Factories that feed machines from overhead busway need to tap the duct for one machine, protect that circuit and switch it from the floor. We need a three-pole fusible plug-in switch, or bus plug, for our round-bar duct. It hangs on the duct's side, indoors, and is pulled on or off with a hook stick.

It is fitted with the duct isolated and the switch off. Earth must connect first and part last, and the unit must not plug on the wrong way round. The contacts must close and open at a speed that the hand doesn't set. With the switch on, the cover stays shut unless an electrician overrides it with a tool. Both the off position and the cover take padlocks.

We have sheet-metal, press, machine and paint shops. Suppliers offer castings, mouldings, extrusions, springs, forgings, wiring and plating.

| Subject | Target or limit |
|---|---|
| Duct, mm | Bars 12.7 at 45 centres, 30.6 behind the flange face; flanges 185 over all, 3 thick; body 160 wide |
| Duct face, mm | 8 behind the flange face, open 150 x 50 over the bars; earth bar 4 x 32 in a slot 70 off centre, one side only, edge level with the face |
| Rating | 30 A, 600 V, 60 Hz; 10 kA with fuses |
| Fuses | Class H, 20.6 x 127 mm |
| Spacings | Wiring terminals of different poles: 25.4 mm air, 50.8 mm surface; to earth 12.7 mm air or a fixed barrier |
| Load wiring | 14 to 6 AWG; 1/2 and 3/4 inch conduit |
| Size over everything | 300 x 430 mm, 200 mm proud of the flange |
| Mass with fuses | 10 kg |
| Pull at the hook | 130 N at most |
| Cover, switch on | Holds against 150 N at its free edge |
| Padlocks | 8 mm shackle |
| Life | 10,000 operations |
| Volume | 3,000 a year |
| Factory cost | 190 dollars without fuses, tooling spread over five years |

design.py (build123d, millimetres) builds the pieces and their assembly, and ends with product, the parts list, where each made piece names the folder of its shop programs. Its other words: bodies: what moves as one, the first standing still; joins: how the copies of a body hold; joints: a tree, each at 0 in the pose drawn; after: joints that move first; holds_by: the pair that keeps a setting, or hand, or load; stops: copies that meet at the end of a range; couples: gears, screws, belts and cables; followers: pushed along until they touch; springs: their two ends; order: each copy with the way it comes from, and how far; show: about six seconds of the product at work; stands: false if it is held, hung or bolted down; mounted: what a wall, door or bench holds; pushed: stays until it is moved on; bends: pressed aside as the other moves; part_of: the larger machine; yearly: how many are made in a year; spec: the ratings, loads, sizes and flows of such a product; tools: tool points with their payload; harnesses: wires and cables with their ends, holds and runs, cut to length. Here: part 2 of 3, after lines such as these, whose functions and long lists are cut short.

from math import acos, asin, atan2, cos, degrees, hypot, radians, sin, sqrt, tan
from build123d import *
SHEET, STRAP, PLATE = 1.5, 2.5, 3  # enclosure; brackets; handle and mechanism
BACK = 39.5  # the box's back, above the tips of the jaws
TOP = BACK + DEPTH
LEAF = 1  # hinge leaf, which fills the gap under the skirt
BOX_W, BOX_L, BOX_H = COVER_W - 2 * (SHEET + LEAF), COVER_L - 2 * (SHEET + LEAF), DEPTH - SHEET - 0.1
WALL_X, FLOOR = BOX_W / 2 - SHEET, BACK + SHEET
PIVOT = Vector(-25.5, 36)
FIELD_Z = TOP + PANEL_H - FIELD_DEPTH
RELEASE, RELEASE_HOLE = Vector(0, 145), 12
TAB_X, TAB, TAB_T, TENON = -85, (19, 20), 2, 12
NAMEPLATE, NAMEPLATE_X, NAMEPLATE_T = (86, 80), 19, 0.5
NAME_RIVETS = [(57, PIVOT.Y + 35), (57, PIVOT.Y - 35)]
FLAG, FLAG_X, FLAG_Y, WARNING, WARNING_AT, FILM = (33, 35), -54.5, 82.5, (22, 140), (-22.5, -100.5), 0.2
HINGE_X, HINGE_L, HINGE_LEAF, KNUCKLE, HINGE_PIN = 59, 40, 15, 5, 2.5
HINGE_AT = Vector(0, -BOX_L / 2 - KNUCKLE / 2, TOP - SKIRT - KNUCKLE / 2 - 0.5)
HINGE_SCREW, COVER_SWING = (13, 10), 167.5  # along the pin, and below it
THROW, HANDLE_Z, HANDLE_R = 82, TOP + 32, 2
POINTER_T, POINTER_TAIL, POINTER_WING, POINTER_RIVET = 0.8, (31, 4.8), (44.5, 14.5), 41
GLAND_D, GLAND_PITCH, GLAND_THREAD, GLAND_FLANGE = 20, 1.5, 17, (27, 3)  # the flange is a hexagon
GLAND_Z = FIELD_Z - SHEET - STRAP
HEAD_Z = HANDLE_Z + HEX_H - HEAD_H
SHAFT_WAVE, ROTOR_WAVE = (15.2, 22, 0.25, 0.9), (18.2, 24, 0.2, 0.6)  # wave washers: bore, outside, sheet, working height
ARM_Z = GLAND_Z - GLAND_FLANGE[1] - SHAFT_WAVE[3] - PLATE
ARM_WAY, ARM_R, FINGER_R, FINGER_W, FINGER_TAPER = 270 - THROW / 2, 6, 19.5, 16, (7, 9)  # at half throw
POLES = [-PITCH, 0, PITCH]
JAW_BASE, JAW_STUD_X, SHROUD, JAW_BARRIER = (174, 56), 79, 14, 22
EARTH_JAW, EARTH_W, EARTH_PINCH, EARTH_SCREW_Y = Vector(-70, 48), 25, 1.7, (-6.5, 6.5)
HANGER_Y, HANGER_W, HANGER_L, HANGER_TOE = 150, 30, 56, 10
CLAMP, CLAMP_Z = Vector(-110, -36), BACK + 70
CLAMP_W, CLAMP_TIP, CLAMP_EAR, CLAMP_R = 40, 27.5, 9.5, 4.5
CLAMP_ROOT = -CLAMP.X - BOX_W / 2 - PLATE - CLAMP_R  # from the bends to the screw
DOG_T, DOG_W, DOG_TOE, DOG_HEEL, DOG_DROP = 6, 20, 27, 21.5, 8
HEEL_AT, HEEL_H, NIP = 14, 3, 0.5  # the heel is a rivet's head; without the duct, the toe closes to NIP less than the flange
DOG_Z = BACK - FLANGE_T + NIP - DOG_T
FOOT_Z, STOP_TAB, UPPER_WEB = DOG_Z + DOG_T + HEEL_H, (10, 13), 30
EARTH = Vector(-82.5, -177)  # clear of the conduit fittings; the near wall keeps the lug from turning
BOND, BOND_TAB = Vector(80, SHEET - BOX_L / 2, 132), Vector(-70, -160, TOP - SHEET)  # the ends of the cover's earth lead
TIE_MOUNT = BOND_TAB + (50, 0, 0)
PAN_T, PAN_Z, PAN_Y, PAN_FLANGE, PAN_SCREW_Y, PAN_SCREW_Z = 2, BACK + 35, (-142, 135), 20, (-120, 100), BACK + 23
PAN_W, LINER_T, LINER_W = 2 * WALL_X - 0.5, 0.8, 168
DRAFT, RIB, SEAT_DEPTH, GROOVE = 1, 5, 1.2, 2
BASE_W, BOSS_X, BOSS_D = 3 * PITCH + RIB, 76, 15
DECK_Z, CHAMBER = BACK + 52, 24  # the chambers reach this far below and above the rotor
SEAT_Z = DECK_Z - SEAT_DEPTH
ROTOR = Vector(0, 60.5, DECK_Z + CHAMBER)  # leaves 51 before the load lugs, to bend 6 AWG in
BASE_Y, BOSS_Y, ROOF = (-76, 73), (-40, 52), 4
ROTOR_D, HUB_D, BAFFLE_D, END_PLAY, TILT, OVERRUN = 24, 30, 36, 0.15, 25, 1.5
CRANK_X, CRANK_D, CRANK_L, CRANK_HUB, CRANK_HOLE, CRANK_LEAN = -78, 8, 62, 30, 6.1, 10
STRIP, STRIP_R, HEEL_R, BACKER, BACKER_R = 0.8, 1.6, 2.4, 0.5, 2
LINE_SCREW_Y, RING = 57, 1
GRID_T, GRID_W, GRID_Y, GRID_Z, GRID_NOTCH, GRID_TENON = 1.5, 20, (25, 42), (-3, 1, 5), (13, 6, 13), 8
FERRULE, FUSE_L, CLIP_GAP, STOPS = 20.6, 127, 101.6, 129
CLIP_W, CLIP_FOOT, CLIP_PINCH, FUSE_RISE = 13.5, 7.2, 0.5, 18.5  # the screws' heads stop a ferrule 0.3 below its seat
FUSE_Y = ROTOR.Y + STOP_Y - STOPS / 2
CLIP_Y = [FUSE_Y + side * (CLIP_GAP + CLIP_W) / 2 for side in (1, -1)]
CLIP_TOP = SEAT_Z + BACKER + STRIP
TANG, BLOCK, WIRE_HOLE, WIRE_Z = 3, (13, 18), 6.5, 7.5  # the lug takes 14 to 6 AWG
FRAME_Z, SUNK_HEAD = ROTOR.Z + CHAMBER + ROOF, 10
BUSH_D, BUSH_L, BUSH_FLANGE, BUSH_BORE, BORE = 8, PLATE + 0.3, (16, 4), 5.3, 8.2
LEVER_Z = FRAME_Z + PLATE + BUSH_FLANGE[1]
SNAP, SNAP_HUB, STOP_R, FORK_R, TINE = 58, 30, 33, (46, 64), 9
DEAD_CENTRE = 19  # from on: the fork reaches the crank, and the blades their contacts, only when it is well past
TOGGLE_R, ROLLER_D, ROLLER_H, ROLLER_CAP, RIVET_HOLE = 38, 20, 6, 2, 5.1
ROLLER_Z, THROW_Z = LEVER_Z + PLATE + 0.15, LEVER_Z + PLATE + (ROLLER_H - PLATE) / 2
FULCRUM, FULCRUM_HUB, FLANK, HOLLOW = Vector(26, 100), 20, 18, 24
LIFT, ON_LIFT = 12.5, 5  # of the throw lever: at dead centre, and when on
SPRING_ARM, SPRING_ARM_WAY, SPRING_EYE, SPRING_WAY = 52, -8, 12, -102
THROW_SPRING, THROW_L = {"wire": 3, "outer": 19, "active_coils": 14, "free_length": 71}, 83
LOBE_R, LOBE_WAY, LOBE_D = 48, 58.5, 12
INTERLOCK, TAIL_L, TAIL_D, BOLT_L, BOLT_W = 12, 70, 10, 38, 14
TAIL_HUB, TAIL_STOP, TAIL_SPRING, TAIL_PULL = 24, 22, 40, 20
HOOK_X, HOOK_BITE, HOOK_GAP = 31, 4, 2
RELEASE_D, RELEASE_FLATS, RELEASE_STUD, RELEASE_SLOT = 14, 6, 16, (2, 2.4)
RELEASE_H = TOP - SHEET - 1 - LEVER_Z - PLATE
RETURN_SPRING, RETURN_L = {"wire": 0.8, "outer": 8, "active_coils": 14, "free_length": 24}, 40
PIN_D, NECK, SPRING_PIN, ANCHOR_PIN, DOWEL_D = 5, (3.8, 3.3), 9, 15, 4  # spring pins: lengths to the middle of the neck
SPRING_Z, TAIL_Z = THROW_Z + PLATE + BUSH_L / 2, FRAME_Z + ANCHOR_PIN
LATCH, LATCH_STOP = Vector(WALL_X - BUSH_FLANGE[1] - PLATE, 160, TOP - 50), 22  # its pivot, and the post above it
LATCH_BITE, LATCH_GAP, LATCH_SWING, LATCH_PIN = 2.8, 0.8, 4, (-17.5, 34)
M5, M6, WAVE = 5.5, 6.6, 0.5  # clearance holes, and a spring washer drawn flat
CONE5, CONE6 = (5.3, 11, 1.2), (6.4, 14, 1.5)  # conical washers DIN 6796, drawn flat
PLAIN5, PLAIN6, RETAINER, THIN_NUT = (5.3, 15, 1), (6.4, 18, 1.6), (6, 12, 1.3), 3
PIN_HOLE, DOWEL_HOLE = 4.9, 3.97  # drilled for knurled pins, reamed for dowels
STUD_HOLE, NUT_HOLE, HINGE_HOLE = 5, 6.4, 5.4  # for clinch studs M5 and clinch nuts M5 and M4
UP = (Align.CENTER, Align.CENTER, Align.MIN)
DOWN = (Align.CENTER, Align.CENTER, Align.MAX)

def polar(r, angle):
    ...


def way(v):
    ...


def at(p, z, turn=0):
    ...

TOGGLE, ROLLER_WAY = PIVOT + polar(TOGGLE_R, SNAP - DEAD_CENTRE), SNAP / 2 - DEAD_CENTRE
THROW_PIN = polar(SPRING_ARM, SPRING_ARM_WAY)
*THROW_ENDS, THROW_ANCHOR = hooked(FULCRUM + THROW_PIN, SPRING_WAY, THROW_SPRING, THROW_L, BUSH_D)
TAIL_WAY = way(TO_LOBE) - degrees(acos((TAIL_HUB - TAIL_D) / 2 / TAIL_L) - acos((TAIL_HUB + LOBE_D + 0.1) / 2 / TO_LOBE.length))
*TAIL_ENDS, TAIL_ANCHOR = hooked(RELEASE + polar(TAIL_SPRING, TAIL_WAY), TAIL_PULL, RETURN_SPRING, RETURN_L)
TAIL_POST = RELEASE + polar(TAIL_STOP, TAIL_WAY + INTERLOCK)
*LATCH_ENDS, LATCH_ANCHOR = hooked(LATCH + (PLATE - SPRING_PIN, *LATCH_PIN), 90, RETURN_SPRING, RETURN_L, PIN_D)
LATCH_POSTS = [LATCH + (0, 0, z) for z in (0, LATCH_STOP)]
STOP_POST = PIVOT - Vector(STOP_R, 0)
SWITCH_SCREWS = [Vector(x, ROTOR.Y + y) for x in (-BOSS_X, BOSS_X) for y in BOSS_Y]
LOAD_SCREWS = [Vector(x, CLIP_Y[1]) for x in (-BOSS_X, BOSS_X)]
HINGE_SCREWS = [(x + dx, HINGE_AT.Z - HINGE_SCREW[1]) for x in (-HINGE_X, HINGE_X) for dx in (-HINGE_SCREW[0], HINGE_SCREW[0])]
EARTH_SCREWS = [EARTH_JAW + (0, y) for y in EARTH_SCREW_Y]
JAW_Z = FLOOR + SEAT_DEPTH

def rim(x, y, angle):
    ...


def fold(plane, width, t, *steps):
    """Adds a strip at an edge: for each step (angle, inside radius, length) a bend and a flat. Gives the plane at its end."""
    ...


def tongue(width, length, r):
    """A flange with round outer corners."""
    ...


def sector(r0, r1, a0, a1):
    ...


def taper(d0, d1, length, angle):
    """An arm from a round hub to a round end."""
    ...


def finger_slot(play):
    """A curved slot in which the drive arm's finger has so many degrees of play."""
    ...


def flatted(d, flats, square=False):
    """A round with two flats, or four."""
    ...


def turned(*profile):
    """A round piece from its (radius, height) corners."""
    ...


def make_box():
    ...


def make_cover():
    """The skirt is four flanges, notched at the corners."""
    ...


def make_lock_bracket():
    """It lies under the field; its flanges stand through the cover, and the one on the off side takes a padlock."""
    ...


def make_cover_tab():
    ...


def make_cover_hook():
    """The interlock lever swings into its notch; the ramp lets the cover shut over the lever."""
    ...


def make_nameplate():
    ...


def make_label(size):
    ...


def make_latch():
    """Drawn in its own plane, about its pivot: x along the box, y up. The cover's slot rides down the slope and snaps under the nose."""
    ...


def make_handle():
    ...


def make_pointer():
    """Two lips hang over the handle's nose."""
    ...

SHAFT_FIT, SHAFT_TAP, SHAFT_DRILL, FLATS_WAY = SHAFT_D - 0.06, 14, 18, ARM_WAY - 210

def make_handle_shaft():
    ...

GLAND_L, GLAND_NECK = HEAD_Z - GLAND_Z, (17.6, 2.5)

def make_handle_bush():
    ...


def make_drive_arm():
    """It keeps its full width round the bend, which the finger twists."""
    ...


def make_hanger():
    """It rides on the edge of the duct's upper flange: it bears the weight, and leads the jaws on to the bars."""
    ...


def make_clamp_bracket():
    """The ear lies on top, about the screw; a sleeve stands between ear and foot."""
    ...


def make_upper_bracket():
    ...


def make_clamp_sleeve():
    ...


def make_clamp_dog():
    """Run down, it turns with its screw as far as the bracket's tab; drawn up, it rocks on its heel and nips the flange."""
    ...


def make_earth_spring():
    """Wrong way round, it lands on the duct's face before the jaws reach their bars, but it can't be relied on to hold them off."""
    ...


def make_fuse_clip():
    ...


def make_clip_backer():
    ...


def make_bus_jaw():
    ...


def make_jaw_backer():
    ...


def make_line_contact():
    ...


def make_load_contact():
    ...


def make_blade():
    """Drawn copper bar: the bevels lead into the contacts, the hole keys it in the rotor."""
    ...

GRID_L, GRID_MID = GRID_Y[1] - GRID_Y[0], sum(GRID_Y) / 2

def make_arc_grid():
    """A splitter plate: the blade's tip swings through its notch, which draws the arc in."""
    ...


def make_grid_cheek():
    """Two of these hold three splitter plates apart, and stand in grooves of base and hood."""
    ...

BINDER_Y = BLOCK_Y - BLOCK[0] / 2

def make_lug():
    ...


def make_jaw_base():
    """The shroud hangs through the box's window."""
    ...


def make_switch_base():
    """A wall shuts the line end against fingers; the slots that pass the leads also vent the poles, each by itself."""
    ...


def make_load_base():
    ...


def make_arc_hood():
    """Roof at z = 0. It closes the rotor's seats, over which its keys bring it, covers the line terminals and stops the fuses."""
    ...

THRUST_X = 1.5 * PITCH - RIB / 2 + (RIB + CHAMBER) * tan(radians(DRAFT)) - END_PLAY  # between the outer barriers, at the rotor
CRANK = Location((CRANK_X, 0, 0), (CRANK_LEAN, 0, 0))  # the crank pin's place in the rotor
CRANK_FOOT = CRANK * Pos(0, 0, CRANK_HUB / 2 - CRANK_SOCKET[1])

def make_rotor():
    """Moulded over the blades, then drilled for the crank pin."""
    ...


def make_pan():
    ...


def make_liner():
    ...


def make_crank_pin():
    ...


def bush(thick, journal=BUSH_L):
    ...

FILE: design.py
LEVER_BUSH, ANCHOR_BUSH, ROLLER_BUSH = THROW_Z - FRAME_Z - PLATE, SPRING_Z - BUSH_L / 2 - FRAME_Z - PLATE, (ROLLER_CAP, ROLLER_H + 0.3)


def make_pivot_bush():
    return bush(BUSH_FLANGE[1])


def make_lever_bush():
    return bush(LEVER_BUSH)


def make_anchor_bush():
    return bush(ANCHOR_BUSH)


def make_roller_bush():
    return bush(*ROLLER_BUSH)


def make_roller():
    return ring(BORE, ROLLER_D, ROLLER_H)


def necked_pin(reach):
    """A spring hooks in the neck."""  # the knurl at its foot is drawn plain
    r, neck, low, high, end = PIN_D / 2, NECK[0] / 2, reach - NECK[1] / 2, reach + NECK[1] / 2, reach + 3
    return turned((0, 0), (r, 0), (r, low), (neck, low), (neck, high), (r, high), (r, end), (0, end))


def make_spring_pin():
    return necked_pin(SPRING_PIN)


def make_anchor_pin():
    return necked_pin(ANCHOR_PIN)


FRAME_STUDS = [PIVOT, STOP_POST, FULCRUM, THROW_ANCHOR]
FRAME_HOLES = [(p, STUD_HOLE) for p in FRAME_STUDS] + [(TAIL_ANCHOR, PIN_HOLE)]


def make_mechanism_plate():
    leans = [(side, radians(side * (TILT + OVERRUN) - CRANK_LEAN)) for side in (-1, 1)]
    off, on = [(FRAME_Z + PLATE - ROTOR.Z) * tan(lean) + side * CRANK_D / 2 / cos(lean) for side, lean in leans]
    near, far, end = ROTOR.Y + BOSS_Y[0] - 9, ROTOR.Y + BOSS_Y[1] + 9, RELEASE.Y + 13
    with BuildPart() as p:
        with BuildSketch() as s:
            Polygon((CRANK_X - 10, near), (BOSS_X + 9, near), (BOSS_X + 9, far), (40, far), (16, end), (-16, end), (-40, far), (CRANK_X - 10, far), align=None)
            fillet(s.vertices(), 5)
            with Locations((CRANK_X, ROTOR.Y + (off + on) / 2)):
                SlotOverall(on - off, CRANK_D + 1, rotation=90, mode=Mode.SUBTRACT)
            for place, d in FRAME_HOLES + [(TAIL_POST, DOWEL_HOLE), (RELEASE, BORE)]:
                with Locations(place):
                    Circle(d / 2, mode=Mode.SUBTRACT)
        extrude(amount=PLATE)
        with Locations(*[(screw.X, screw.Y, PLATE) for screw in SWITCH_SCREWS]):
            CounterSinkHole(M5 / 2, SUNK_HEAD / 2, counter_sink_angle=90)
    return p.part


def fork_edge(side):
    """Angle of the fork's edge that has pushed the crank pin fully on (1) or off (-1)."""
    lean = radians(side * TILT - CRANK_LEAN)
    pin = Vector(CRANK_X, ROTOR.Y + (LEVER_Z + PLATE / 2 - ROTOR.Z) * tan(lean)) - PIVOT
    girth = (CRANK_D / 2 + PLATE / 2 * abs(sin(lean))) / cos(lean) + 0.15
    return way(pin) % 360 + side * (degrees(asin(girth / pin.length)) + SNAP / 2)


def make_snap_plate():
    """Drawn at half throw."""
    off, on = fork_edge(-1), fork_edge(1)
    slot = SNAP / 2 - degrees((BORE - BUSH_D) / 2 / STOP_R)
    with BuildPart() as p:
        with BuildSketch():
            Circle(SNAP_HUB)
            add(sector(10, STOP_R + 9, 180 - SNAP / 2 - 16, 180 + SNAP / 2 + 16))
            add(sector(10, FORK_R[1], off - TINE, on + TINE))
            add(sector(FORK_R[0], FORK_R[1] + 1, off, on), mode=Mode.SUBTRACT)
            add(taper(30, 16, TOGGLE_R, ROLLER_WAY))
            add(taper(24, LOBE_D, LOBE_R, LOBE_WAY))
            Circle(BORE / 2, mode=Mode.SUBTRACT)
            SlotArc(Edge.make_circle(STOP_R, start_angle=180 - slot, end_angle=180 + slot), BORE, mode=Mode.SUBTRACT)
            add(finger_slot(THROW - SNAP), mode=Mode.SUBTRACT)
            with Locations(polar(TOGGLE_R, ROLLER_WAY)):
                Circle(RIVET_HOLE / 2, mode=Mode.SUBTRACT)
        extrude(amount=PLATE)
    return p.part


def make_throw_lever():
    """Its peak rides over the roller at dead centre. A straight flank then throws the snap plate on;
    a hollow one, steepest where the blades are drawn, throws it off."""
    r = ROLLER_D / 2
    peak = (PIVOT + polar(TOGGLE_R + r + 0.5, 0) - FULCRUM).rotate(Axis.Z, -LIFT)
    on = (PIVOT + polar(TOGGLE_R, -DEAD_CENTRE) - FULCRUM).rotate(Axis.Z, -ON_LIFT) - peak
    off = TOGGLE - FULCRUM - peak
    centre = peak + polar(HOLLOW, way(off) + degrees(acos((off.length**2 + 2 * HOLLOW * r - r**2) / (2 * HOLLOW * off.length))))
    start = centre + polar(HOLLOW, way(peak + off - centre) + 12)
    end = peak + polar(FLANK, way(on) + degrees(asin(r / on.length)))
    with BuildPart() as p:
        with BuildSketch() as s:
            with BuildLine():
                RadiusArc(start, peak, HOLLOW)
                Polyline(peak, end, end + (7, 4), (FULCRUM_HUB / 2, -FULCRUM_HUB * 2), (FULCRUM_HUB / 2, 0), (-FULCRUM_HUB / 2, 0), start)
            make_face()
            fillet(s.vertices().sort_by(Axis.Y)[:-2], 1.5)
            add(taper(FULCRUM_HUB, SPRING_EYE, SPRING_ARM, SPRING_ARM_WAY))
            fillet(s.vertices().sort_by_distance((FULCRUM_HUB / 2, -FULCRUM_HUB / 2))[0], 6)
            Circle(BORE / 2, mode=Mode.SUBTRACT)
            with Locations(THROW_PIN):
                Circle(PIN_HOLE / 2, mode=Mode.SUBTRACT)
        extrude(amount=PLATE)
    return p.part


def make_interlock_lever():
    """Drawn as it lies in the cover hook; the snap plate's lobe pushes the tail."""
    tail = TAIL_WAY + INTERLOCK
    with BuildPart() as p:
        with BuildSketch():
            add(taper(TAIL_HUB, TAIL_D, TAIL_L, tail))
            add(tongue(BOLT_W, BOLT_L, 2), rotation=-90)
            add(flatted(BUSH_D + 0.2, RELEASE_FLATS + 0.2), mode=Mode.SUBTRACT)
            stop = tail % 360
            SlotArc(Edge.make_circle(TAIL_STOP, start_angle=stop + 0.5, end_angle=stop + INTERLOCK + 0.5), DOWEL_D + 0.4, mode=Mode.SUBTRACT)
            with Locations(polar(TAIL_SPRING, tail)):
                Circle(PIN_HOLE / 2, mode=Mode.SUBTRACT)
        extrude(amount=PLATE)
    return p.part


def make_release_screw():
    seat = PLATE - 0.1
    with BuildPart() as p:
        add(turned((0, -seat - RELEASE_STUD), (1.9, -seat - RELEASE_STUD), (2.5, 0.6 - seat - RELEASE_STUD), (2.5, 0), (RELEASE_D / 2, 0),
                   (RELEASE_D / 2, RELEASE_H - 0.5), (RELEASE_D / 2 - 0.5, RELEASE_H), (0, RELEASE_H)))
        with BuildSketch():
            add(flatted(BUSH_D, RELEASE_FLATS))
        extrude(amount=-seat)
        with Locations((0, 0, RELEASE_H)):
            Box(RELEASE_SLOT[0], RELEASE_D, RELEASE_SLOT[1], align=DOWN, mode=Mode.SUBTRACT)
    return p.part


def make_spring(spring, length):
    """The hooks lie in the xz plane."""  # the coils are drawn as a tube, and the hooks closed
    wire, outer = spring["wire"], spring["outer"]
    with BuildPart() as p:
        with Locations((0, 0, outer - wire)):
            add(ring(outer - 2 * wire, outer, length - 2 * (outer - wire)))
        with BuildSketch(Plane.XZ):
            with Locations((0, length / 2)):
                SlotOverall(length, outer - wire, rotation=90)
                SlotOverall(length - wire, outer - 2 * wire, rotation=90, mode=Mode.SUBTRACT)
        extrude(amount=wire / 2, both=True)
    return p.part


# Bought parts
def ring(bore, outside, thick):
    return turned((bore / 2, 0), (outside / 2, 0), (outside / 2, thick), (bore / 2, thick))


def pan_screw(d, length):
    head, high = {4: (8, 3.1), 5: (9.5, 3.7), 6: (12, 4.6)}[d]
    with BuildPart() as p:
        Cylinder(head / 2, high, align=UP)
        fillet(p.edges().group_by(Axis.Z)[-1], high / 2)
        Cylinder(d / 2, length, align=DOWN)
        with Locations((0, 0, high)):
            for turn in (0, 90):
                Box(head / 2, d / 5, high, rotation=(0, 0, turn), mode=Mode.SUBTRACT)
    return p.part


def sunk_screw(d, length):
    with BuildPart() as p:
        add(turned((0, -length), (d / 2, -length), (d / 2, (d - SUNK_HEAD) / 2), (SUNK_HEAD / 2, 0), (0, 0)))
        for turn in (0, 90):
            Box(d, d / 5, 3, rotation=(0, 0, turn), mode=Mode.SUBTRACT)
    return p.part


def socket_screw(profile, key, deep):
    with BuildPart() as p:
        add(turned(*profile))
        with BuildSketch(Plane.XY.offset(profile[-1][1])):
            RegularPolygon(key / 2, 6, major_radius=False)
        extrude(amount=-deep, mode=Mode.SUBTRACT)
    return p.part


def hex_screw(d, flats, high, length):
    with BuildPart() as p:
        with BuildSketch():
            RegularPolygon(flats / 2, 6, major_radius=False)
        extrude(amount=high)
        Cylinder(d / 2, length, align=DOWN)
    return p.part


def nut(d, flats, high, collar=0):
    with BuildPart() as p:
        with BuildSketch():
            RegularPolygon(flats / 2, 6, major_radius=False)
        extrude(amount=high)
        Cylinder(0.46 * flats, high + collar, align=UP)
        Hole(d / 2)
    return p.part


def rivet(d, grip):
    r, high = 0.87 * d, 0.6 * d
    with BuildPart() as p:
        Cylinder(r, high, align=UP)
        with Locations((0, 0, -grip)):
            Cylinder(r, high, align=DOWN)
        fillet(p.edges().group_by(Axis.Z)[0] + p.edges().group_by(Axis.Z)[-1], high - 0.1)
        Cylinder(d / 2, grip, align=DOWN)
    return p.part


def stud(d, length):
    return turned((0, 0), (d / 2, 0), (d / 2, length), (0, length))


def clinch(d, shank, body):
    return turned((d / 2, -0.9), (shank / 2, -0.9), (shank / 2, 0), (body / 2, 0), (body / 2, 2), (d / 2, 2))


def wave_washer(bore, outside, sheet, high):
    wave = (high - sheet) / 2
    rims = [Edge.make_spline([polar(d / 2, a) + (0, 0, wave + wave * cos(radians(3 * a))) for a in range(0, 360, 10)], periodic=True) for d in (bore, outside)]
    return extrude(Face.make_surface_from_curves(*rims), sheet, (0, 0, 1))


def make_earth_tab():
    with BuildPart() as p:
        Box(8, 6.3, STRIP, align=UP)
        fold(rim(4, 0, 0), 6.3, STRIP, (45, STRIP, 5), (-45, STRIP, 9))
    return p.part


def make_tie_mount():
    with BuildPart() as p:
        Box(19, 19, 1, align=UP)
        Box(8, 5, 3.8, align=UP)
        with Locations((0, 0, 1)):
            Box(4, 5, 1.6, align=UP, mode=Mode.SUBTRACT)
    return p.part


def make_fuse():
    cap, end = FUSE_L / 2 - CLIP_W, FUSE_L / 2
    half = [(0, end), (FERRULE / 2, end), (FERRULE / 2, cap), (FERRULE / 2 - 0.8, cap)]
    return turned(*[(r, -z) for r, z in half], *half[::-1])


def hinge_leaf(fixed):
    """About the pin, along x; the fixed leaf hangs down and carries the pin and the outer knuckles."""
    side, knuckles = (-1, [(-0.375, 0.25), (0.375, 0.25)]) if fixed else (1, [(0, 0.495)])
    with BuildPart() as p:
        with Locations((0, (KNUCKLE - LEAF) / 2, side * (HINGE_LEAF + KNUCKLE / 2 + 0.2) / 2)):
            Box(HINGE_L, LEAF, HINGE_LEAF - KNUCKLE / 2 - 0.2)
        for x, share in knuckles:
            with Locations((x * HINGE_L, 0)):
                Cylinder(KNUCKLE / 2, share * HINGE_L, rotation=(0, 90, 0))
            with Locations((x * HINGE_L, (KNUCKLE - LEAF) / 2, side * KNUCKLE / 2)):
                Box(share * HINGE_L, LEAF, KNUCKLE)
        Cylinder(HINGE_PIN / 2 + 0.03 * (not fixed), HINGE_L, rotation=(0, 90, 0), mode=Mode.ADD if fixed else Mode.SUBTRACT)
        if fixed:
            with Locations(*[(x, 0, -HINGE_SCREW[1]) for x in (-HINGE_SCREW[0], HINGE_SCREW[0])]):
                Cylinder(2.25, 2 * KNUCKLE, rotation=(90, 0, 0), mode=Mode.SUBTRACT)
    return p.part


FLIP = Rot(180, 0, 0)
ON_HANDLE = at(PIVOT, HANDLE_Z, 180 + THROW / 2)
ON_ROTOR = Location(ROTOR) * Rot(TILT, 0, 0)
ACROSS = Plane.YZ.location  # z along +x, x along +y
INWARD = Rot(0, -90, 0)
CLIPS = [Vector(x, y) for y in CLIP_Y for x in POLES]
LINE_SCREWS = [Vector(x, ROTOR.Y + LINE_SCREW_Y) for x in POLES]
JAWS = [Vector(x, 0) for x in POLES]
LUGS = [at(p, CLIP_TOP) for p in CLIPS[3:]] + [at(EARTH, FLOOR, 90)]
CLAMPS = [at(CLAMP, 0), at(-CLAMP, 0, 180)]
CHUTES = [Location(ROTOR + (x, 0, 0), (turn, 0, 0)) * Pos(0, GRID_MID) for turn in (0, 180) for x in POLES]
LINE_RING_Z, JAW_RING_Z = DECK_Z + STRIP, FLOOR + RIB + PLAIN6[2] + CONE6[2] + THIN_NUT
CLIP_WASHER_Z = CLIP_TOP + STRIP + PLAIN5[2]
BUSH_TOPS = list(zip(FRAME_STUDS, (LEVER_Z + BUSH_L, LEVER_Z + BUSH_L, THROW_Z + BUSH_L, SPRING_Z + BUSH_L / 2)))
ROLLER_GRIP = PLATE + sum(ROLLER_BUSH)
ON_NEAR_WALL = Rot(-90, 0, 0)  # z along +y
EARTH_NUTS = [Location(BOND + (0, RING, 0)) * ON_NEAR_WALL, at(EARTH, FLOOR + TANG), *[at(p, FLOOR) for p in EARTH_SCREWS]]

if __name__ == "__main__":
    pivot_bush, lug, grid, hanger, blade = make_pivot_bush(), make_lug(), make_arc_grid(), make_hanger(), make_blade()
    clip, clip_backer, jaw, jaw_backer, fuse = make_fuse_clip(), make_clip_backer(), make_bus_jaw(), make_jaw_backer(), make_fuse()
    line_contact, load_contact, flag = make_line_contact(), make_load_contact(), make_label(FLAG)
    fixed_leaf, moving_leaf, return_spring = hinge_leaf(True), hinge_leaf(False), make_spring(RETURN_SPRING, RETURN_L)
    cheek, dog, heel = make_grid_cheek(), make_clamp_dog(), rivet(5, DOG_T)
    nut5, nut6, lock_nut5, lock_nut6 = nut(5, 8, 4.7), nut(6, 10, THIN_NUT), nut(5, 8, 4.7, 1.5), nut(6, 10, 5.2, 1.8)
    wave5, wave6 = ring(5.3, 10, WAVE), ring(6.4, 12, WAVE)
    washer5, washer6, cone5, cone6, retainer = (ring(*size) for size in (PLAIN5, PLAIN6, CONE5, CONE6, RETAINER))
    screw8, screw14, screw16, screw25, hinge_screw = (pan_screw(*size) for size in ((5, 8), (5, 14), (5, 16), (5, 25), (4, 6)))
    earth_screw, switch_screw = hex_screw(5, 8, 3.5, 10), sunk_screw(5, 80)
    clip_screw = socket_screw([(0, -14), (2.5, -14), (2.5, 0), (4.25, 0), (4.25, 5), (0, 5)], 4, 2.7)
    jaw_stud = socket_screw([(0, -18), (3, -18), (3, 0), (5, 0), (5, 6), (0, 6)], 5, 3.3)
    binder = socket_screw([(0, -12), (3, -12), (3, 0), (0, 0)], 3, 3)
    name_rivet, spring_pin = rivet(3, SHEET + NAMEPLATE_T), make_spring_pin()
    earth_stud, base_stud, pivot_stud, long_stud = stud(5, 12), stud(5, 15), stud(5, 18), stud(5, 25)
    clinch_nut, hinge_nut = clinch(5, NUT_HOLE, 8.7), clinch(4, HINGE_HOLE, 7.9)
    assembly = Compound(children=[
        Location((0, 0, BACK)) * make_box(),  # Box-1
        Location((0, 0, TOP)) * make_cover(),  # Cover-1
        *[Location(HINGE_AT + (x, 0, 0)) * fixed_leaf for x in (-HINGE_X, HINGE_X)],  # Hinge box leaf
        *[Location(HINGE_AT + (x, 0, 0)) * moving_leaf for x in (-HINGE_X, HINGE_X)],  # Hinge cover leaf
        *[Location((x, -BOX_L / 2 - LEAF, z), (90, 0, 0)) * hinge_screw for x, z in HINGE_SCREWS],  # Hinge screw
        *[Location((x, BOND.Y, z)) * ON_NEAR_WALL * hinge_nut for x, z in HINGE_SCREWS],  # Hinge nut
        Location(BOND - (0, SHEET, 0)) * ON_NEAR_WALL * earth_stud,  # Earth stud-1
        at(EARTH, BACK) * earth_stud,  # Earth stud-2
        Location(BOND_TAB) * FLIP * make_earth_tab(),  # Earth tab-1
        Location(TIE_MOUNT) * FLIP * make_tie_mount(),  # Tie mount-1
        at(PIVOT, GLAND_Z) * make_lock_bracket(),  # Lock bracket-1
        Location((TAB_X - TAB_T / 2, PIVOT.Y, TOP)) * ACROSS * make_cover_tab(),  # Cover tab-1
        Location((HOOK_X - 2 - STRAP / 2, RELEASE.Y + BOLT_W / 2 - HOOK_BITE + 9, TOP - SHEET - STRAP), -90) * make_cover_hook(),  # Cover hook-1
        Location((NAMEPLATE_X, PIVOT.Y, FIELD_Z)) * make_nameplate(),  # Nameplate-1
        *[Location((x, y, FIELD_Z + NAMEPLATE_T)) * name_rivet for x, y in NAME_RIVETS],  # Nameplate rivet
        Location((FLAG_X, PIVOT.Y - FLAG_Y, TOP)) * flag,  # Off label-1
        Location((FLAG_X, PIVOT.Y + FLAG_Y, TOP)) * flag,  # On label-1
        Location((*WARNING_AT, TOP)) * make_label(WARNING),  # Warning label-1
        ON_HANDLE * make_handle(),  # Handle-1
        ON_HANDLE * Pos(0, 0, PLATE) * make_pointer(),  # Pointer-1
        ON_HANDLE * Pos(POINTER_RIVET, 0, PLATE + POINTER_T) * rivet(3, PLATE + POINTER_T),  # Pointer rivet-1
        at(PIVOT, HEAD_Z, ARM_WAY + THROW / 2 - FLATS_WAY) * make_handle_shaft(),  # Handle shaft-1
        at(PIVOT, GLAND_Z) * make_handle_bush(),  # Handle bush-1
        at(PIVOT, FIELD_Z) * nut(GLAND_D, 30, 10),  # Bush nut-1
        at(PIVOT, ARM_Z + PLATE) * wave_washer(*SHAFT_WAVE),  # Handle washer-1
        at(PIVOT, ARM_Z, ARM_WAY + THROW / 2) * make_drive_arm(),  # Drive arm-1
        at(PIVOT, ARM_Z) * FLIP * washer6,  # Arm washer-1
        at(PIVOT, ARM_Z - 1.6) * FLIP * pan_screw(6, 12),  # Arm screw-1
        Location(LATCH) * ACROSS * make_latch(),  # Latch-1
        *[Location((BOX_W / 2, p.Y, p.Z)) * INWARD * pivot_stud for p in LATCH_POSTS],  # Pivot stud
        *[at(p, FRAME_Z) * pivot_stud for p in FRAME_STUDS[:2]],  # Pivot stud
        *[at(p, FRAME_Z) * long_stud for p in FRAME_STUDS[2:]],  # Long stud
        Location((BOX_W / 2, LATCH_ANCHOR.Y, LATCH_ANCHOR.Z)) * INWARD * long_stud,  # Long stud-3
        Location(LATCH_ANCHOR - (RETURN_SPRING["outer"] / 2, 0, 0)) * INWARD * lock_nut5,  # Keeper nut-1
        at(TAIL_ANCHOR, FRAME_Z) * make_anchor_pin(),  # Anchor pin-1
        Location(LATCH + (PLATE, *LATCH_PIN)) * INWARD * spring_pin,  # Spring pin-1
        at(FULCRUM + THROW_PIN, SPRING_Z - SPRING_PIN) * spring_pin,  # Spring pin-2
        at(RELEASE + polar(TAIL_SPRING, TAIL_WAY), TAIL_Z - SPRING_PIN) * spring_pin,  # Spring pin-3
        at(TAIL_POST, FRAME_Z) * stud(DOWEL_D, 12),  # Stop pin-1
        *[Location((WALL_X, p.Y, p.Z)) * INWARD * pivot_bush for p in LATCH_POSTS],  # Pivot bush
        *[Location(p + (PLATE - BUSH_L, 0, 0)) * INWARD * washer5 for p in LATCH_POSTS],  # Pivot washer
        *[Location(p + (PLATE - BUSH_L - 1, 0, 0)) * INWARD * lock_nut5 for p in LATCH_POSTS],  # Pivot nut
        Location(LATCH_ENDS[0], (-90, 0, 90)) * return_spring,  # Return spring-1
        *[Location((BOX_W / 2, y, BACK - HANGER_L / 2)) * ACROSS * hanger for y in (-HANGER_Y, HANGER_Y)],  # Hanger
        at(CLAMP, CLAMP_Z - PLATE) * make_clamp_bracket(),  # Clamp bracket-1
        at(CLAMP, FOOT_Z + PLATE) * make_clamp_sleeve(),  # Clamp sleeve-1
        at(CLAMP, CLAMP_Z) * pan_screw(6, 100),  # Clamp screw-1
        CLAMPS[1] * Location((CLAMP_ROOT + CLAMP_R, 0, FOOT_Z + PLATE + CLAMP_R), (0, 90, 0)) * make_upper_bracket(),  # Upper bracket-1
        at(-CLAMP, FOOT_Z + PLATE) * pan_screw(6, 30),  # Upper screw-1
        *[place * Pos(0, 0, DOG_Z - DOG_DROP) * FLIP * lock_nut6 for place in CLAMPS],  # Lock nut
        *[place * Pos(0, 0, FOOT_Z - 0.2) * FLIP * retainer for place in CLAMPS],  # Screw retainer
        *[place * Pos(0, 0, DOG_Z) * dog for place in CLAMPS],  # Clamp dog
        *[place * Pos(-HEEL_AT, 0, DOG_Z + DOG_T) * heel for place in CLAMPS],  # Dog rivet
        at(EARTH_JAW, BACK) * FLIP * make_earth_spring(),  # Earth spring-1
        *[at(p, BACK - STRIP, 90) * FLIP * earth_screw for p in EARTH_SCREWS],  # Earth screw
        Location((0, 0, FLOOR)) * make_jaw_base(),  # Jaw base-1
        *[at(p, JAW_Z) * FLIP * jaw_backer for p in JAWS],  # Jaw backer
        *[at(p, JAW_Z - BACKER) * FLIP * jaw for p in JAWS],  # Bus jaw
        *[at(p, JAW_Z - BACKER - STRIP) * FLIP * jaw_stud for p in JAWS],  # Jaw stud
        *[at(p, FLOOR + RIB) * washer6 for p in JAWS],  # Base washer
        *[at(p, FLOOR + RIB + PLAIN6[2]) * cone6 for p in JAWS],  # Jaw cone washer
        *[at(p, z) * nut6 for z in (JAW_RING_Z - THIN_NUT, JAW_RING_Z + RING + WAVE) for p in JAWS],  # Jaw nut
        *[at(p, JAW_RING_Z + RING) * wave6 for p in JAWS],  # Jaw washer
        Location((0, 0, PAN_Z - PAN_T)) * make_pan(),  # Pan-1
        *[at(p, PAN_Z - PAN_T) * FLIP * clinch_nut for p in SWITCH_SCREWS + LOAD_SCREWS],  # Clinch nut
        *[Location((side * (PAN_W / 2 - PAN_T), y, PAN_SCREW_Z), (0, -side * 90, 0)) * clinch_nut for side in (-1, 1) for y in PAN_SCREW_Y],  # Clinch nut
        *[Location((side * BOX_W / 2, y, PAN_SCREW_Z), (0, side * 90, 0)) * screw8 for side in (-1, 1) for y in PAN_SCREW_Y],  # Pan screw
        *[Location((x, 0, BACK)) * base_stud for x in (-JAW_STUD_X, JAW_STUD_X)],  # Base stud
        *[Location((x, 0, FLOOR + RIB)) * lock_nut5 for x in (-JAW_STUD_X, JAW_STUD_X)],  # Base nut
        Location((0, 0, PAN_Z)) * make_liner(),  # Liner-1
        at(ROTOR, DECK_Z - RIB) * make_switch_base(),  # Switch base-1
        Location((0, CLIP_Y[1], DECK_Z - RIB)) * make_load_base(),  # Load base-1
        *[at(p, DECK_Z) * screw25 for p in LOAD_SCREWS],  # Base screw
        *[at(p, SEAT_Z) * clip_backer for p in CLIPS],  # Clip backer
        *[at(p, SEAT_Z + BACKER) * clip for p in CLIPS],  # Fuse clip
        *[at(p, CLIP_TOP) * load_contact for p in CLIPS[:3]],  # Load contact
        *[place * lug for place in LUGS],  # Lug
        *[place * Pos(0, BINDER_Y, BLOCK[1] + 5) * binder for place in LUGS],  # Binding screw
        *[at(p, DECK_Z, 180) * line_contact for p in LINE_SCREWS],  # Line contact
        *[at(p, CLIP_TOP + STRIP) * washer5 for p in CLIPS[:3]],  # Clip washer
        *[at(p, z) * cone5 for places, z in ((CLIPS[:3], CLIP_WASHER_Z), (CLIPS[3:], CLIP_TOP + TANG), (LINE_SCREWS, LINE_RING_Z + RING)) for p in places],  # Cone washer
        *[at(p, CLIP_WASHER_Z + CONE5[2]) * clip_screw for p in CLIPS[:3]],  # Clip screw
        *[at(p, CLIP_TOP + TANG + CONE5[2]) * screw16 for p in CLIPS[3:]],  # Lug screw
        *[at(p, LINE_RING_Z + RING + CONE5[2]) * screw14 for p in LINE_SCREWS],  # Line screw
        *[at(p, DECK_Z - RIB) * FLIP * nut5 for p in CLIPS + LINE_SCREWS],  # Nut
        *[place * wave5 for place in EARTH_NUTS],  # Spring washer
        *[place * Pos(0, 0, WAVE) * nut5 for place in EARTH_NUTS],  # Earth nut
        *[place * Pos(0, 0, z) * grid for place in CHUTES for z in GRID_Z],  # Arc grid
        *[place * Pos(x, 0) * ACROSS * cheek for place in CHUTES for x in (-GRID_W / 2 - GRID_T, GRID_W / 2)],  # Grid cheek
        ON_ROTOR * make_rotor(),  # Rotor-1
        *[ON_ROTOR * Pos(x, 0) * blade for x in POLES],  # Blade
        ON_ROTOR * CRANK_FOOT * make_crank_pin(),  # Crank pin-1
        ON_ROTOR * CRANK * Pos(0, 0, -CRANK_HUB / 2) * FLIP * lock_nut6,  # Lock nut-3
        Location(ROTOR + (THRUST_X - ROTOR_WAVE[3], 0, 0)) * ACROSS * wave_washer(*ROTOR_WAVE),  # Rotor washer-1
        at(ROTOR, FRAME_Z) * make_arc_hood(),  # Arc hood-1
        *[Location((x, FUSE_Y, CLIP_TOP + FUSE_RISE), (90, 0, 0)) * fuse for x in POLES],  # Fuse
        Location((0, 0, FRAME_Z)) * make_mechanism_plate(),  # Mechanism plate-1
        *[at(p, FRAME_Z + PLATE) * switch_screw for p in SWITCH_SCREWS],  # Switch screw
        at(PIVOT, LEVER_Z, SNAP / 2) * make_snap_plate(),  # Snap plate-1
        *[at(p, FRAME_Z + PLATE) * pivot_bush for p in (PIVOT, STOP_POST)],  # Pivot bush
        *[at(p, z) * washer5 for p, z in BUSH_TOPS],  # Pivot washer
        *[at(p, z + 1) * lock_nut5 for p, z in BUSH_TOPS],  # Pivot nut
        at(TOGGLE, LEVER_Z + ROLLER_GRIP) * FLIP * make_roller_bush(),  # Roller bush-1
        at(TOGGLE, LEVER_Z + ROLLER_GRIP) * rivet(5, ROLLER_GRIP),  # Roller rivet-1
        at(TOGGLE, ROLLER_Z) * make_roller(),  # Roller-1
        at(FULCRUM, FRAME_Z + PLATE) * make_lever_bush(),  # Lever bush-1
        at(FULCRUM, THROW_Z) * make_throw_lever(),  # Throw lever-1
        at(THROW_ANCHOR, FRAME_Z + PLATE) * make_anchor_bush(),  # Anchor bush-1
        at(THROW_ENDS[0], SPRING_Z, SPRING_WAY) * ACROSS * make_spring(THROW_SPRING, THROW_L),  # Throw spring-1
        at(RELEASE, LEVER_Z, -INTERLOCK) * make_interlock_lever(),  # Interlock lever-1
        at(RELEASE, LEVER_Z + PLATE, -INTERLOCK) * make_release_screw(),  # Release screw-1
        at(RELEASE, LEVER_Z) * FLIP * pivot_bush,  # Pivot bush-5
        at(RELEASE, FRAME_Z + PLATE - BUSH_L) * FLIP * washer5,  # Pivot washer-7
        at(RELEASE, FRAME_Z + PLATE - BUSH_L - 1) * FLIP * lock_nut5,  # Pivot nut-7
        at(TAIL_ENDS[0], TAIL_Z, TAIL_PULL) * ACROSS * return_spring,  # Return spring-2
    ])


def made(name, material, finish, **more):
    return {name: {"folder": name.lower().replace(" ", "_"), "material": material, "finish": finish, **more}}


def copies(name, *numbers):
    return [f"{name}-{n}" for n in numbers]


def put(names, source=(0, 0, 1), travel=140, **more):
    """A step of assembly; several copies are parted by commas."""
    return {"put": names.split(", ") if isinstance(names, str) else names, "from": source, "travel": travel, **more}


def thread(male, d, pitch, start, end):
    return {"male": male, "d": d, "pitch": pitch, "from": start, "to": end}


def long_screw(kind, d, pitch, length, finish):
    return {"bought": f"{kind} M{d}x{length}", "material": "steel", "finish": finish, "threads": [thread(True, d, pitch, (0, 0, -3), (0, 0, -length))]}


def wave(size, newtons, grams):
    bore, outside, sheet, _ = size
    return {"bought": f"wave spring washer {bore:.0f} x {outside} x {sheet}, for {bore:.0f} mm shaft, {newtons} N",
            "material": "spring steel", "finish": "bright steel", "grams": grams, "flexible": True}


def line_lead(k, x, colour):
    """From a bus jaw, under the pan and round its end, to a line contact."""
    y, r = PAN_Y[1] + 12, (LINE_RING_Z - JAW_RING_Z) / 2
    return {
        "name": f"Line lead {k}", "after": "@jaws",
        "ends": {"jaw": {"on": f"Jaw stud-{k}", "by": "ring M6", "at": (x, 0, JAW_RING_Z), "out": FAR, "row": (0, 0, 1)},
                 "line": {"on": f"Line screw-{k}", "by": "ring M5", "at": (x, ROTOR.Y + LINE_SCREW_Y, LINE_RING_Z), "out": FAR, "row": (0, 0, 1), "after": "@switch"}},
        "runs": [{"via": ["jaw", 205, (x, y, JAW_RING_Z + 2), (x, y + r, JAW_RING_Z + r + 2), (x, y, LINE_RING_Z + 2), "line"], "dressed": True}],
        "wires": [[f"L{k}", "jaw.1", "line.1", f"AWG8 600 V {colour}", 30]],
    }


def chute(k):
    """The tenons of three splitter plates are pressed into two cheeks."""
    return copies("Arc grid", 3 * k - 2, 3 * k - 1, 3 * k), copies("Grid cheek", 2 * k - 1, 2 * k)


def clamp(side, k, place, screw, bracket):
    """Joints, stops and couple of a clamp: the screw is turned back, and the dog runs down it and swings aside."""
    dog, name, axis = f"{side}dog", f"{side}clamp", {"on": "frame", "at": lift(place, BACK), "axis": (0, 0, 1)}
    joints = [
        {"name": name, "type": "hinge", "moves": f"{name} screw", **axis, "range": [0, DOG_DROP * 360], "holds_by": [screw, bracket]},
        {"name": dog, "type": "turn-slide", "moves": dog, **axis, "range": {"slide": [-DOG_DROP, 0], "turn": [0, 90]}, "holds_by": [screw, f"Clamp dog-{k}"]}]
    stops = [
        {"joint": f"{dog}.slide", "at": 0, "between": [f"Dog rivet-{k}", bracket]},
        {"joint": f"{dog}.slide", "at": -DOG_DROP, "between": [f"Clamp dog-{k}", f"Lock nut-{k}"]},
        *[{"joint": f"{dog}.turn", "at": end, "between": [f"Clamp dog-{k}", bracket]} for end in (0, 90)]]
    return joints, stops, {"follows": f"{dog}.slide", "drive": name, "ratio": -1 / 360, "between": [f"Clamp dog-{k}", screw]}


def lift(p, z):
    return (p.X, p.Y, z)


STEEL, GREY, YELLOW, ZINC, PHENOLIC = "steel DC01", "#737a7c paint", "#c9a44c zinc steel", "zinc steel", "#2b201b plastic"
BELOW, LEFT, RIGHT, NEAR, FAR = (0, 0, -1), (-1, 0, 0), (1, 0, 0), (0, -1, 0), (0, 1, 0)
ALONG_CRANK = (0, -sin(radians(TILT + CRANK_LEAN)), cos(radians(TILT + CRANK_LEAN)))
THREE, SIX = (1, 2, 3), (1, 2, 3, 4, 5, 6)
GRIDS = [chute(k) for k in SIX]
LOWER_JOINTS, LOWER_STOPS, LOWER_COUPLE = clamp("", 1, CLAMP, "Clamp screw-1", "Clamp bracket-1")

UPPER_JOINTS, UPPER_STOPS, UPPER_COUPLE = clamp("upper ", 2, -CLAMP, "Upper screw-1", "Upper bracket-1")
LARGE_M5 = {"bought": "large washer ISO7093 M5, 15 x 1", "material": ZINC, "grams": 1}
LARGE_M6 = {"bought": "large washer ISO7093 M6, 18 x 1.6", "material": ZINC, "grams": 3}
HINGE = {"bought": "butt hinge 40 x 30 x 1, steel, one leaf plain for welding", "material": "steel", "finish": GREY, "grams": 8}
BRASS = {"material": "brass", "finish": "brass"}
COVER_LEAD = {
    "name": "Cover earth lead", "after": "Earth stud-1",
    "ends": {"box": {"on": "Earth stud-1", "by": "ring M5", "at": BOND, "out": LEFT, "row": FAR},
             "cover": {"on": "Earth tab-1", "by": "spade 6.3", "at": BOND_TAB + (13, 0, -4.6), "out": RIGHT, "after": "Hinge screw-4"}},
    "holds": {"tie": {"tie": "Tie mount-1", "at": TIE_MOUNT + (0, 0, -6.2), "along": LEFT, "after": "Hinge screw-4"}},  # plugged and tied with the hinged cover open
    "runs": [["box", 160, "tie", 24, "cover"]],
    "wires": [["PE", "box.1", "cover.1", "AWG10 flex 600 V green-yellow"]],
}

product = {
    "name": "Fusible busway plug-in switch, 30 A, 600 V",
    "yearly": 3000,
    "pieces": {
        **made("Box", STEEL, GREY), **made("Cover", STEEL, GREY), **made("Lock bracket", "structural steel S355", GREY), **made("Cover tab", STEEL, GREY),
        **made("Cover hook", STEEL, GREY), **made("Hanger", STEEL, GREY),
        **made("Clamp bracket", "structural steel S355", GREY), **made("Upper bracket", "structural steel S355", GREY),
        **made("Nameplate", "aluminium 5052-H32", "#14141f paint"),
        **made("Off label", "polyester film", "#2c3044 plastic", folder="position_label"),
        **made("On label", "polyester film", "#b5242c plastic", folder="position_label"),
        **made("Warning label", "polyester film", "#b9b0a4 plastic"),
        **made("Handle", STEEL, YELLOW), **made("Handle shaft", "mild steel S235", YELLOW), **made("Pointer", STEEL, "#b5323c paint"),
        **made("Handle bush", "brass C360", "brass", threads=[thread(True, GLAND_D, GLAND_PITCH, (0, 0, GLAND_NECK[1]), (0, 0, GLAND_THREAD))]),
        **made("Drive arm", "structural steel S355", ZINC), **made("Latch", STEEL, YELLOW),
        **made("Clamp sleeve", "mild steel S235", ZINC), **made("Clamp dog", "mild steel S235", ZINC, threads=[thread(False, 6, 1, (0, 0, 0), (0, 0, DOG_T))]),
        **made("Earth spring", "phosphor bronze", "tin", flexible=True),
        **made("Jaw base", "bakelite", PHENOLIC), **made("Switch base", "bakelite", PHENOLIC), **made("Load base", "bakelite", PHENOLIC),
        **made("Arc hood", "BMC", "#8f8f88 plastic"), **made("Rotor", "BMC", "#8c2f24 plastic"),
        # The beryllium copper is mill-hardened spring strip
        **made("Bus jaw", "beryllium copper", "silver", flexible=True), **made("Jaw backer", "stainless spring steel 301", "stainless steel", flexible=True),
        **made("Fuse clip", "beryllium copper", "tin", flexible=True), **made("Clip backer", "stainless spring steel 301", "stainless steel", flexible=True),
        **made("Line contact", "beryllium copper", "silver", flexible=True), **made("Load contact", "beryllium copper", "silver", flexible=True),
        **made("Blade", "copper ETP", "silver"), **made("Lug", "aluminium 6061-T6", "tin"),
        **made("Arc grid", STEEL, ZINC), **made("Grid cheek", "vulcanised fibre", "#7d8a8c plastic"),
        **made("Pan", "galvanised steel DX51D", ZINC), **made("Liner", "vulcanised fibre", "#7d8a8c plastic"),
        **made("Mechanism plate", STEEL, ZINC), **made("Snap plate", "structural steel S355", YELLOW), **made("Interlock lever", "structural steel S355", YELLOW),
        **made("Throw lever", "steel C45", ZINC), **made("Roller", "steel C45", ZINC),
        **made("Release screw", "free-cutting steel 11SMnPb30", YELLOW), **made("Crank pin", "steel C45", ZINC),
        **made("Pivot bush", "brass C360", "brass"), **made("Lever bush", "brass C360", "brass"),
        **made("Anchor bush", "brass C360", "brass"), **made("Roller bush", "brass C360", "brass"),
        **made("Spring pin", "free-cutting steel 11SMnPb30", ZINC), **made("Anchor pin", "free-cutting steel 11SMnPb30", ZINC),
        **made("Throw spring", "spring steel", "blackened steel"), **made("Return spring", "stainless steel 304", "stainless steel"),
        "Hinge box leaf": HINGE, "Hinge cover leaf": HINGE,
        "Fuse": {"bought": "cartridge fuse class H 30 A 600 V, 20.6 x 127", "material": "brass", "finish": "#b98f5a plastic", "grams": 70},  # a fibre tube with brass ferrules
        "Nameplate rivet": {"bought": "RIVET 3x2", "finish": "brass"}, "Pointer rivet": {"bought": "RIVET 3x3.8", "finish": "brass"},
        "Roller rivet": {"bought": f"RIVET 5x{ROLLER_GRIP:g}"},
        "Bush nut": {"bought": "ISO4035 M20x1.5", "finish": "blackened steel"},  # set with thread-locking compound
        "Handle washer": wave(SHAFT_WAVE, 35, 0.39), "Rotor washer": wave(ROTOR_WAVE, 25, 0.3),
        "Arm washer": LARGE_M6, "Base washer": LARGE_M6, "Pivot washer": LARGE_M5, "Clip washer": LARGE_M5,
        "Cone washer": {"bought": "conical spring washer DIN 6796 M5, 11 x 1.2", "material": "spring steel", "finish": ZINC, "grams": 0.7},
        "Jaw cone washer": {"bought": "conical spring washer DIN 6796 M6, 14 x 1.5", "material": "spring steel", "finish": ZINC, "grams": 1.4},
        "Pivot stud": {"bought": "STUD M5x18"}, "Long stud": {"bought": "STUD M5x25"}, "Pivot nut": {"bought": "ISO7040 M5"}, "Keeper nut": {"bought": "ISO7040 M5"},
        "Base stud": {"bought": "STUD M5x15"}, "Base nut": {"bought": "ISO7040 M5"}, "Clinch nut": {"bought": "CLINCH M5"}, "Hinge nut": {"bought": "CLINCH M4"},
        "Stop pin": {"bought": "ISO2338 4x12"}, "Dog rivet": {"bought": f"RIVET 5x{DOG_T}"}, "Lock nut": {"bought": "ISO7040 M6"},
        "Screw retainer": {"bought": "push-on retaining clip for 6 mm, 12 x 1.3", "material": "spring steel", "finish": ZINC, "grams": 0.3},
        # These two are bought with a nylon patch on the thread, whose drag turns the dogs
        "Clamp screw": long_screw("pan head machine screw DIN 7985", 6, 1, 100, YELLOW), "Upper screw": {"bought": "ISO7045 M6x30", "finish": YELLOW},
        "Jaw stud": {"bought": "ISO4762 M6x18", **BRASS}, "Jaw nut": {"bought": "ISO4035 M6", **BRASS}, "Jaw washer": {"bought": "DIN137 M6"},
        "Line screw": {"bought": "ISO7045 M5x14"}, "Clip screw": {"bought": "ISO4762 M5x14", "finish": ZINC}, "Lug screw": {"bought": "ISO7045 M5x16"},
        "Nut": {"bought": "ISO4032 M5"}, "Binding screw": {"bought": "ISO4026 M6x12"},
        "Earth screw": {"bought": "ISO4017 M5x10"}, "Earth stud": {"bought": "STUD M5x12"},
        "Earth nut": {"bought": "ISO4032 M5", **BRASS}, "Spring washer": {"bought": "DIN137 M5"},
        "Earth tab": {"bought": "weld-on earth tab 6.3 x 0.8", "material": "steel", "finish": "nickel", "grams": 1},
        "Tie mount": {"bought": "self-adhesive cable tie mount 19 x 19", "material": "PA6", "finish": "#e8e6de plastic", "grams": 1},
        # These five are bought with a locking patch on the thread
        "Hinge screw": {"bought": "ISO7045 M4x6"}, "Arm screw": {"bought": "ISO7045 M6x12"}, "Pan screw": {"bought": "ISO7045 M5x8"},
        "Base screw": {"bought": "ISO7045 M5x25"}, "Switch screw": long_screw("countersunk machine screw DIN 965", 5, 0.8, 80, ZINC),
    },
    "bodies": {
        "frame": ["Box-1"],
        "cover": ["Cover-1", "Lock bracket-1", "Cover tab-1", "Cover hook-1", "Nameplate-1", "Off label-1", "On label-1", "Warning label-1", "Handle bush-1", "Bush nut-1",
                  "Earth tab-1", "Tie mount-1", *copies("Hinge cover leaf", 1, 2), *copies("Nameplate rivet", 1, 2)],
        "handle": ["Handle-1", "Pointer-1", "Pointer rivet-1", "Handle shaft-1", "Handle washer-1", "Drive arm-1", "Arm washer-1", "Arm screw-1"],
        "snap plate": ["Snap plate-1", "Roller bush-1", "Roller rivet-1"],
        "rotor": ["Rotor-1", *copies("Blade", *THREE), "Crank pin-1", "Lock nut-3", "Rotor washer-1"],
        "roller": ["Roller-1"], "throw lever": ["Throw lever-1", "Spring pin-2"], "latch": ["Latch-1", "Spring pin-1"],
        "interlock": ["Interlock lever-1", "Spring pin-3", "Release screw-1", "Pivot bush-5", "Pivot washer-7", "Pivot nut-7"],
        "clamp screw": ["Clamp screw-1", "Screw retainer-1", "Lock nut-1"], "dog": ["Clamp dog-1", "Dog rivet-1"],
        "upper clamp screw": ["Upper screw-1", "Screw retainer-2", "Lock nut-2"], "upper dog": ["Clamp dog-2", "Dog rivet-2"],
    },
    "joins": [  # the box's own four corner seams are welded too, and its studs and nuts are clinched, before it is painted
        *[[name, "Box-1", "weld"] for name in ("Hanger-1", "Hanger-2", "Clamp bracket-1", "Upper bracket-1")],  # spot welds
        *[[name, "Cover-1", "weld"] for name in ("Lock bracket-1", "Cover hook-1", "Earth tab-1", "Hinge cover leaf-1", "Hinge cover leaf-2")],  # spot welds
        ["Cover tab-1", "Cover-1", "weld"], ["Handle shaft-1", "Handle-1", "weld"],  # fillet welds
        *[[name, "Cover-1", "glue"] for name in ("Off label-1", "On label-1", "Warning label-1", "Tie mount-1")],
        *[[name, "Box-1", "press"] for name in ["Long stud-3", *copies("Earth stud", 1, 2), *copies("Pivot stud", 1, 2), *copies("Base stud", 1, 2), *copies("Hinge nut", 1, 2, 3, 4)]],
        *[[name, "Mechanism plate-1", "press"] for name in ["Anchor pin-1", "Stop pin-1", *copies("Pivot stud", 3, 4), *copies("Long stud", 1, 2)]],
        *[[f"Nut-{k}", "Load base-1" if k in (4, 5, 6) else "Switch base-1", "glue"] for k in range(1, 10)],
        *[[plate, cheek, "press"] for plates, cheeks in GRIDS for plate in plates for cheek in cheeks],
        *[[f"Spring pin-{k}", name, "press"] for k, name in zip(THREE, ("Latch-1", "Throw lever-1", "Interlock lever-1"))],
        *[[f"Clinch nut-{k}", "Pan-1", "press"] for k in range(1, 11)],
        ["Screw retainer-1", "Clamp screw-1", "clamp"], ["Screw retainer-2", "Upper screw-1", "clamp"],
        *[["Rotor-1", name, "overmould"] for name in copies("Blade", *THREE)],
        *[[f"Fuse clip-{k}", f"Fuse-{(k - 1) % 3 + 1}", "snap"] for k in SIX],
    ],
    "joints": [
        {"name": "latch", "type": "hinge", "on": "frame", "moves": "latch", "at": LATCH, "axis": RIGHT, "range": [0, LATCH_SWING]},
        {"name": "cover", "type": "hinge", "on": "frame", "moves": "cover", "at": HINGE_AT, "axis": RIGHT, "range": [0, COVER_SWING],
         "after": {"latch": LATCH_SWING}, "holds_by": "hand"},
        {"name": "handle", "type": "hinge", "on": "cover", "moves": "handle", "at": lift(PIVOT, GLAND_Z), "axis": BELOW, "range": [0, THROW],
         "holds_by": ["Handle washer-1", "Handle bush-1"]},  # only within the finger's play; the throw spring holds off and on
        {"name": "snap", "type": "hinge", "on": "frame", "moves": "snap plate", "at": lift(PIVOT, LEVER_Z + PLATE / 2), "axis": BELOW, "range": [0, SNAP]},
        {"name": "rotor", "type": "hinge", "on": "frame", "moves": "rotor", "at": ROTOR, "axis": LEFT, "range": [-OVERRUN, 2 * TILT + OVERRUN],
         "holds_by": ["Rotor washer-1", "Switch base-1"]},  # only within the fork's play; the fork holds off and on
        {"name": "roller", "type": "hinge", "on": "snap plate", "moves": "roller", "at": lift(TOGGLE, ROLLER_Z + ROLLER_H / 2), "axis": (0, 0, 1)},  # the throw lever rolls it
        {"name": "throw", "type": "hinge", "on": "frame", "moves": "throw lever", "at": lift(FULCRUM, THROW_Z + PLATE / 2), "axis": (0, 0, 1), "range": [-0.5, LIFT]},
        {"name": "interlock", "type": "hinge", "on": "frame", "moves": "interlock", "at": lift(RELEASE, FRAME_Z), "axis": (0, 0, 1), "range": [-1, INTERLOCK]},
        *LOWER_JOINTS, *UPPER_JOINTS,
    ],
    "stops": [
        {"joint": "cover", "at": 0, "between": ["Cover-1", "Box-1"]}, {"joint": "cover", "at": COVER_SWING, "between": ["Cover-1", "Hinge screw-1"]},
        *[{"joint": joint, "at": end, "between": pair} for joint, ends, pair in (
            ("latch", (0, LATCH_SWING), ["Latch-1", "Pivot bush-2"]), ("handle", (0, THROW), ["Drive arm-1", "Lock bracket-1"]),
            ("snap", (0, SNAP), ["Snap plate-1", "Pivot bush-4"]), ("rotor", (-OVERRUN, 2 * TILT + OVERRUN), ["Crank pin-1", "Mechanism plate-1"])) for end in ends],
        {"joint": "interlock", "at": INTERLOCK, "between": ["Interlock lever-1", "Stop pin-1"]},
        *LOWER_STOPS, *UPPER_STOPS,
    ],
    "couples": [LOWER_COUPLE, UPPER_COUPLE],
    "followers": [
        {"joint": "snap", "between": ["Snap plate-1", "Drive arm-1"], "pushed": True},  # past dead centre the throw spring takes it on to its stop, and holds it there
        {"joint": "rotor", "between": ["Crank pin-1", "Snap plate-1"], "pushed": True},
        {"joint": "throw", "between": ["Throw lever-1", "Roller-1"], "toward": -1},
        {"joint": "interlock", "between": ["Interlock lever-1", "Snap plate-1"], "toward": 1},
    ],
    "bends": [[f"{side} contact-{k}", f"Blade-{k}"] for side in ("Line", "Load") for k in THREE],
    "springs": [
        {"copy": "Throw spring-1", "from": ["throw lever", lift(THROW_ENDS[0], SPRING_Z)], "to": ["frame", lift(THROW_ENDS[1], SPRING_Z)]},
        {"copy": "Return spring-1", "from": ["latch", LATCH_ENDS[0]], "to": ["frame", LATCH_ENDS[1]]},
        {"copy": "Return spring-2", "from": ["interlock", lift(TAIL_ENDS[0], TAIL_Z)], "to": ["frame", lift(TAIL_ENDS[1], TAIL_Z)]},
    ],
    "harnesses": [line_lead(*pole) for pole in zip(THREE, POLES, ("black", "red", "blue"))] + [COVER_LEAD],
    "order": [
        put("Box-1"), put("Hanger-1, Hanger-2, Upper bracket-1", RIGHT, 50), put("Clamp bracket-1", LEFT, 30), put("Pivot stud-1, Pivot stud-2, Long stud-3", RIGHT, 30),
        put("Base stud-1, Base stud-2, Earth stud-2", BELOW), put(copies("Hinge nut", 1, 2, 3, 4), FAR, 30),
        put("Earth stud-1", NEAR, 30), put("Spring washer-1", FAR, 30), put("Earth nut-1", FAR, 30),
        *[{"group": f"dog {k}", "steps": [put(f"Clamp dog-{k}"), put(f"Dog rivet-{k}")]} for k in (1, 2)],
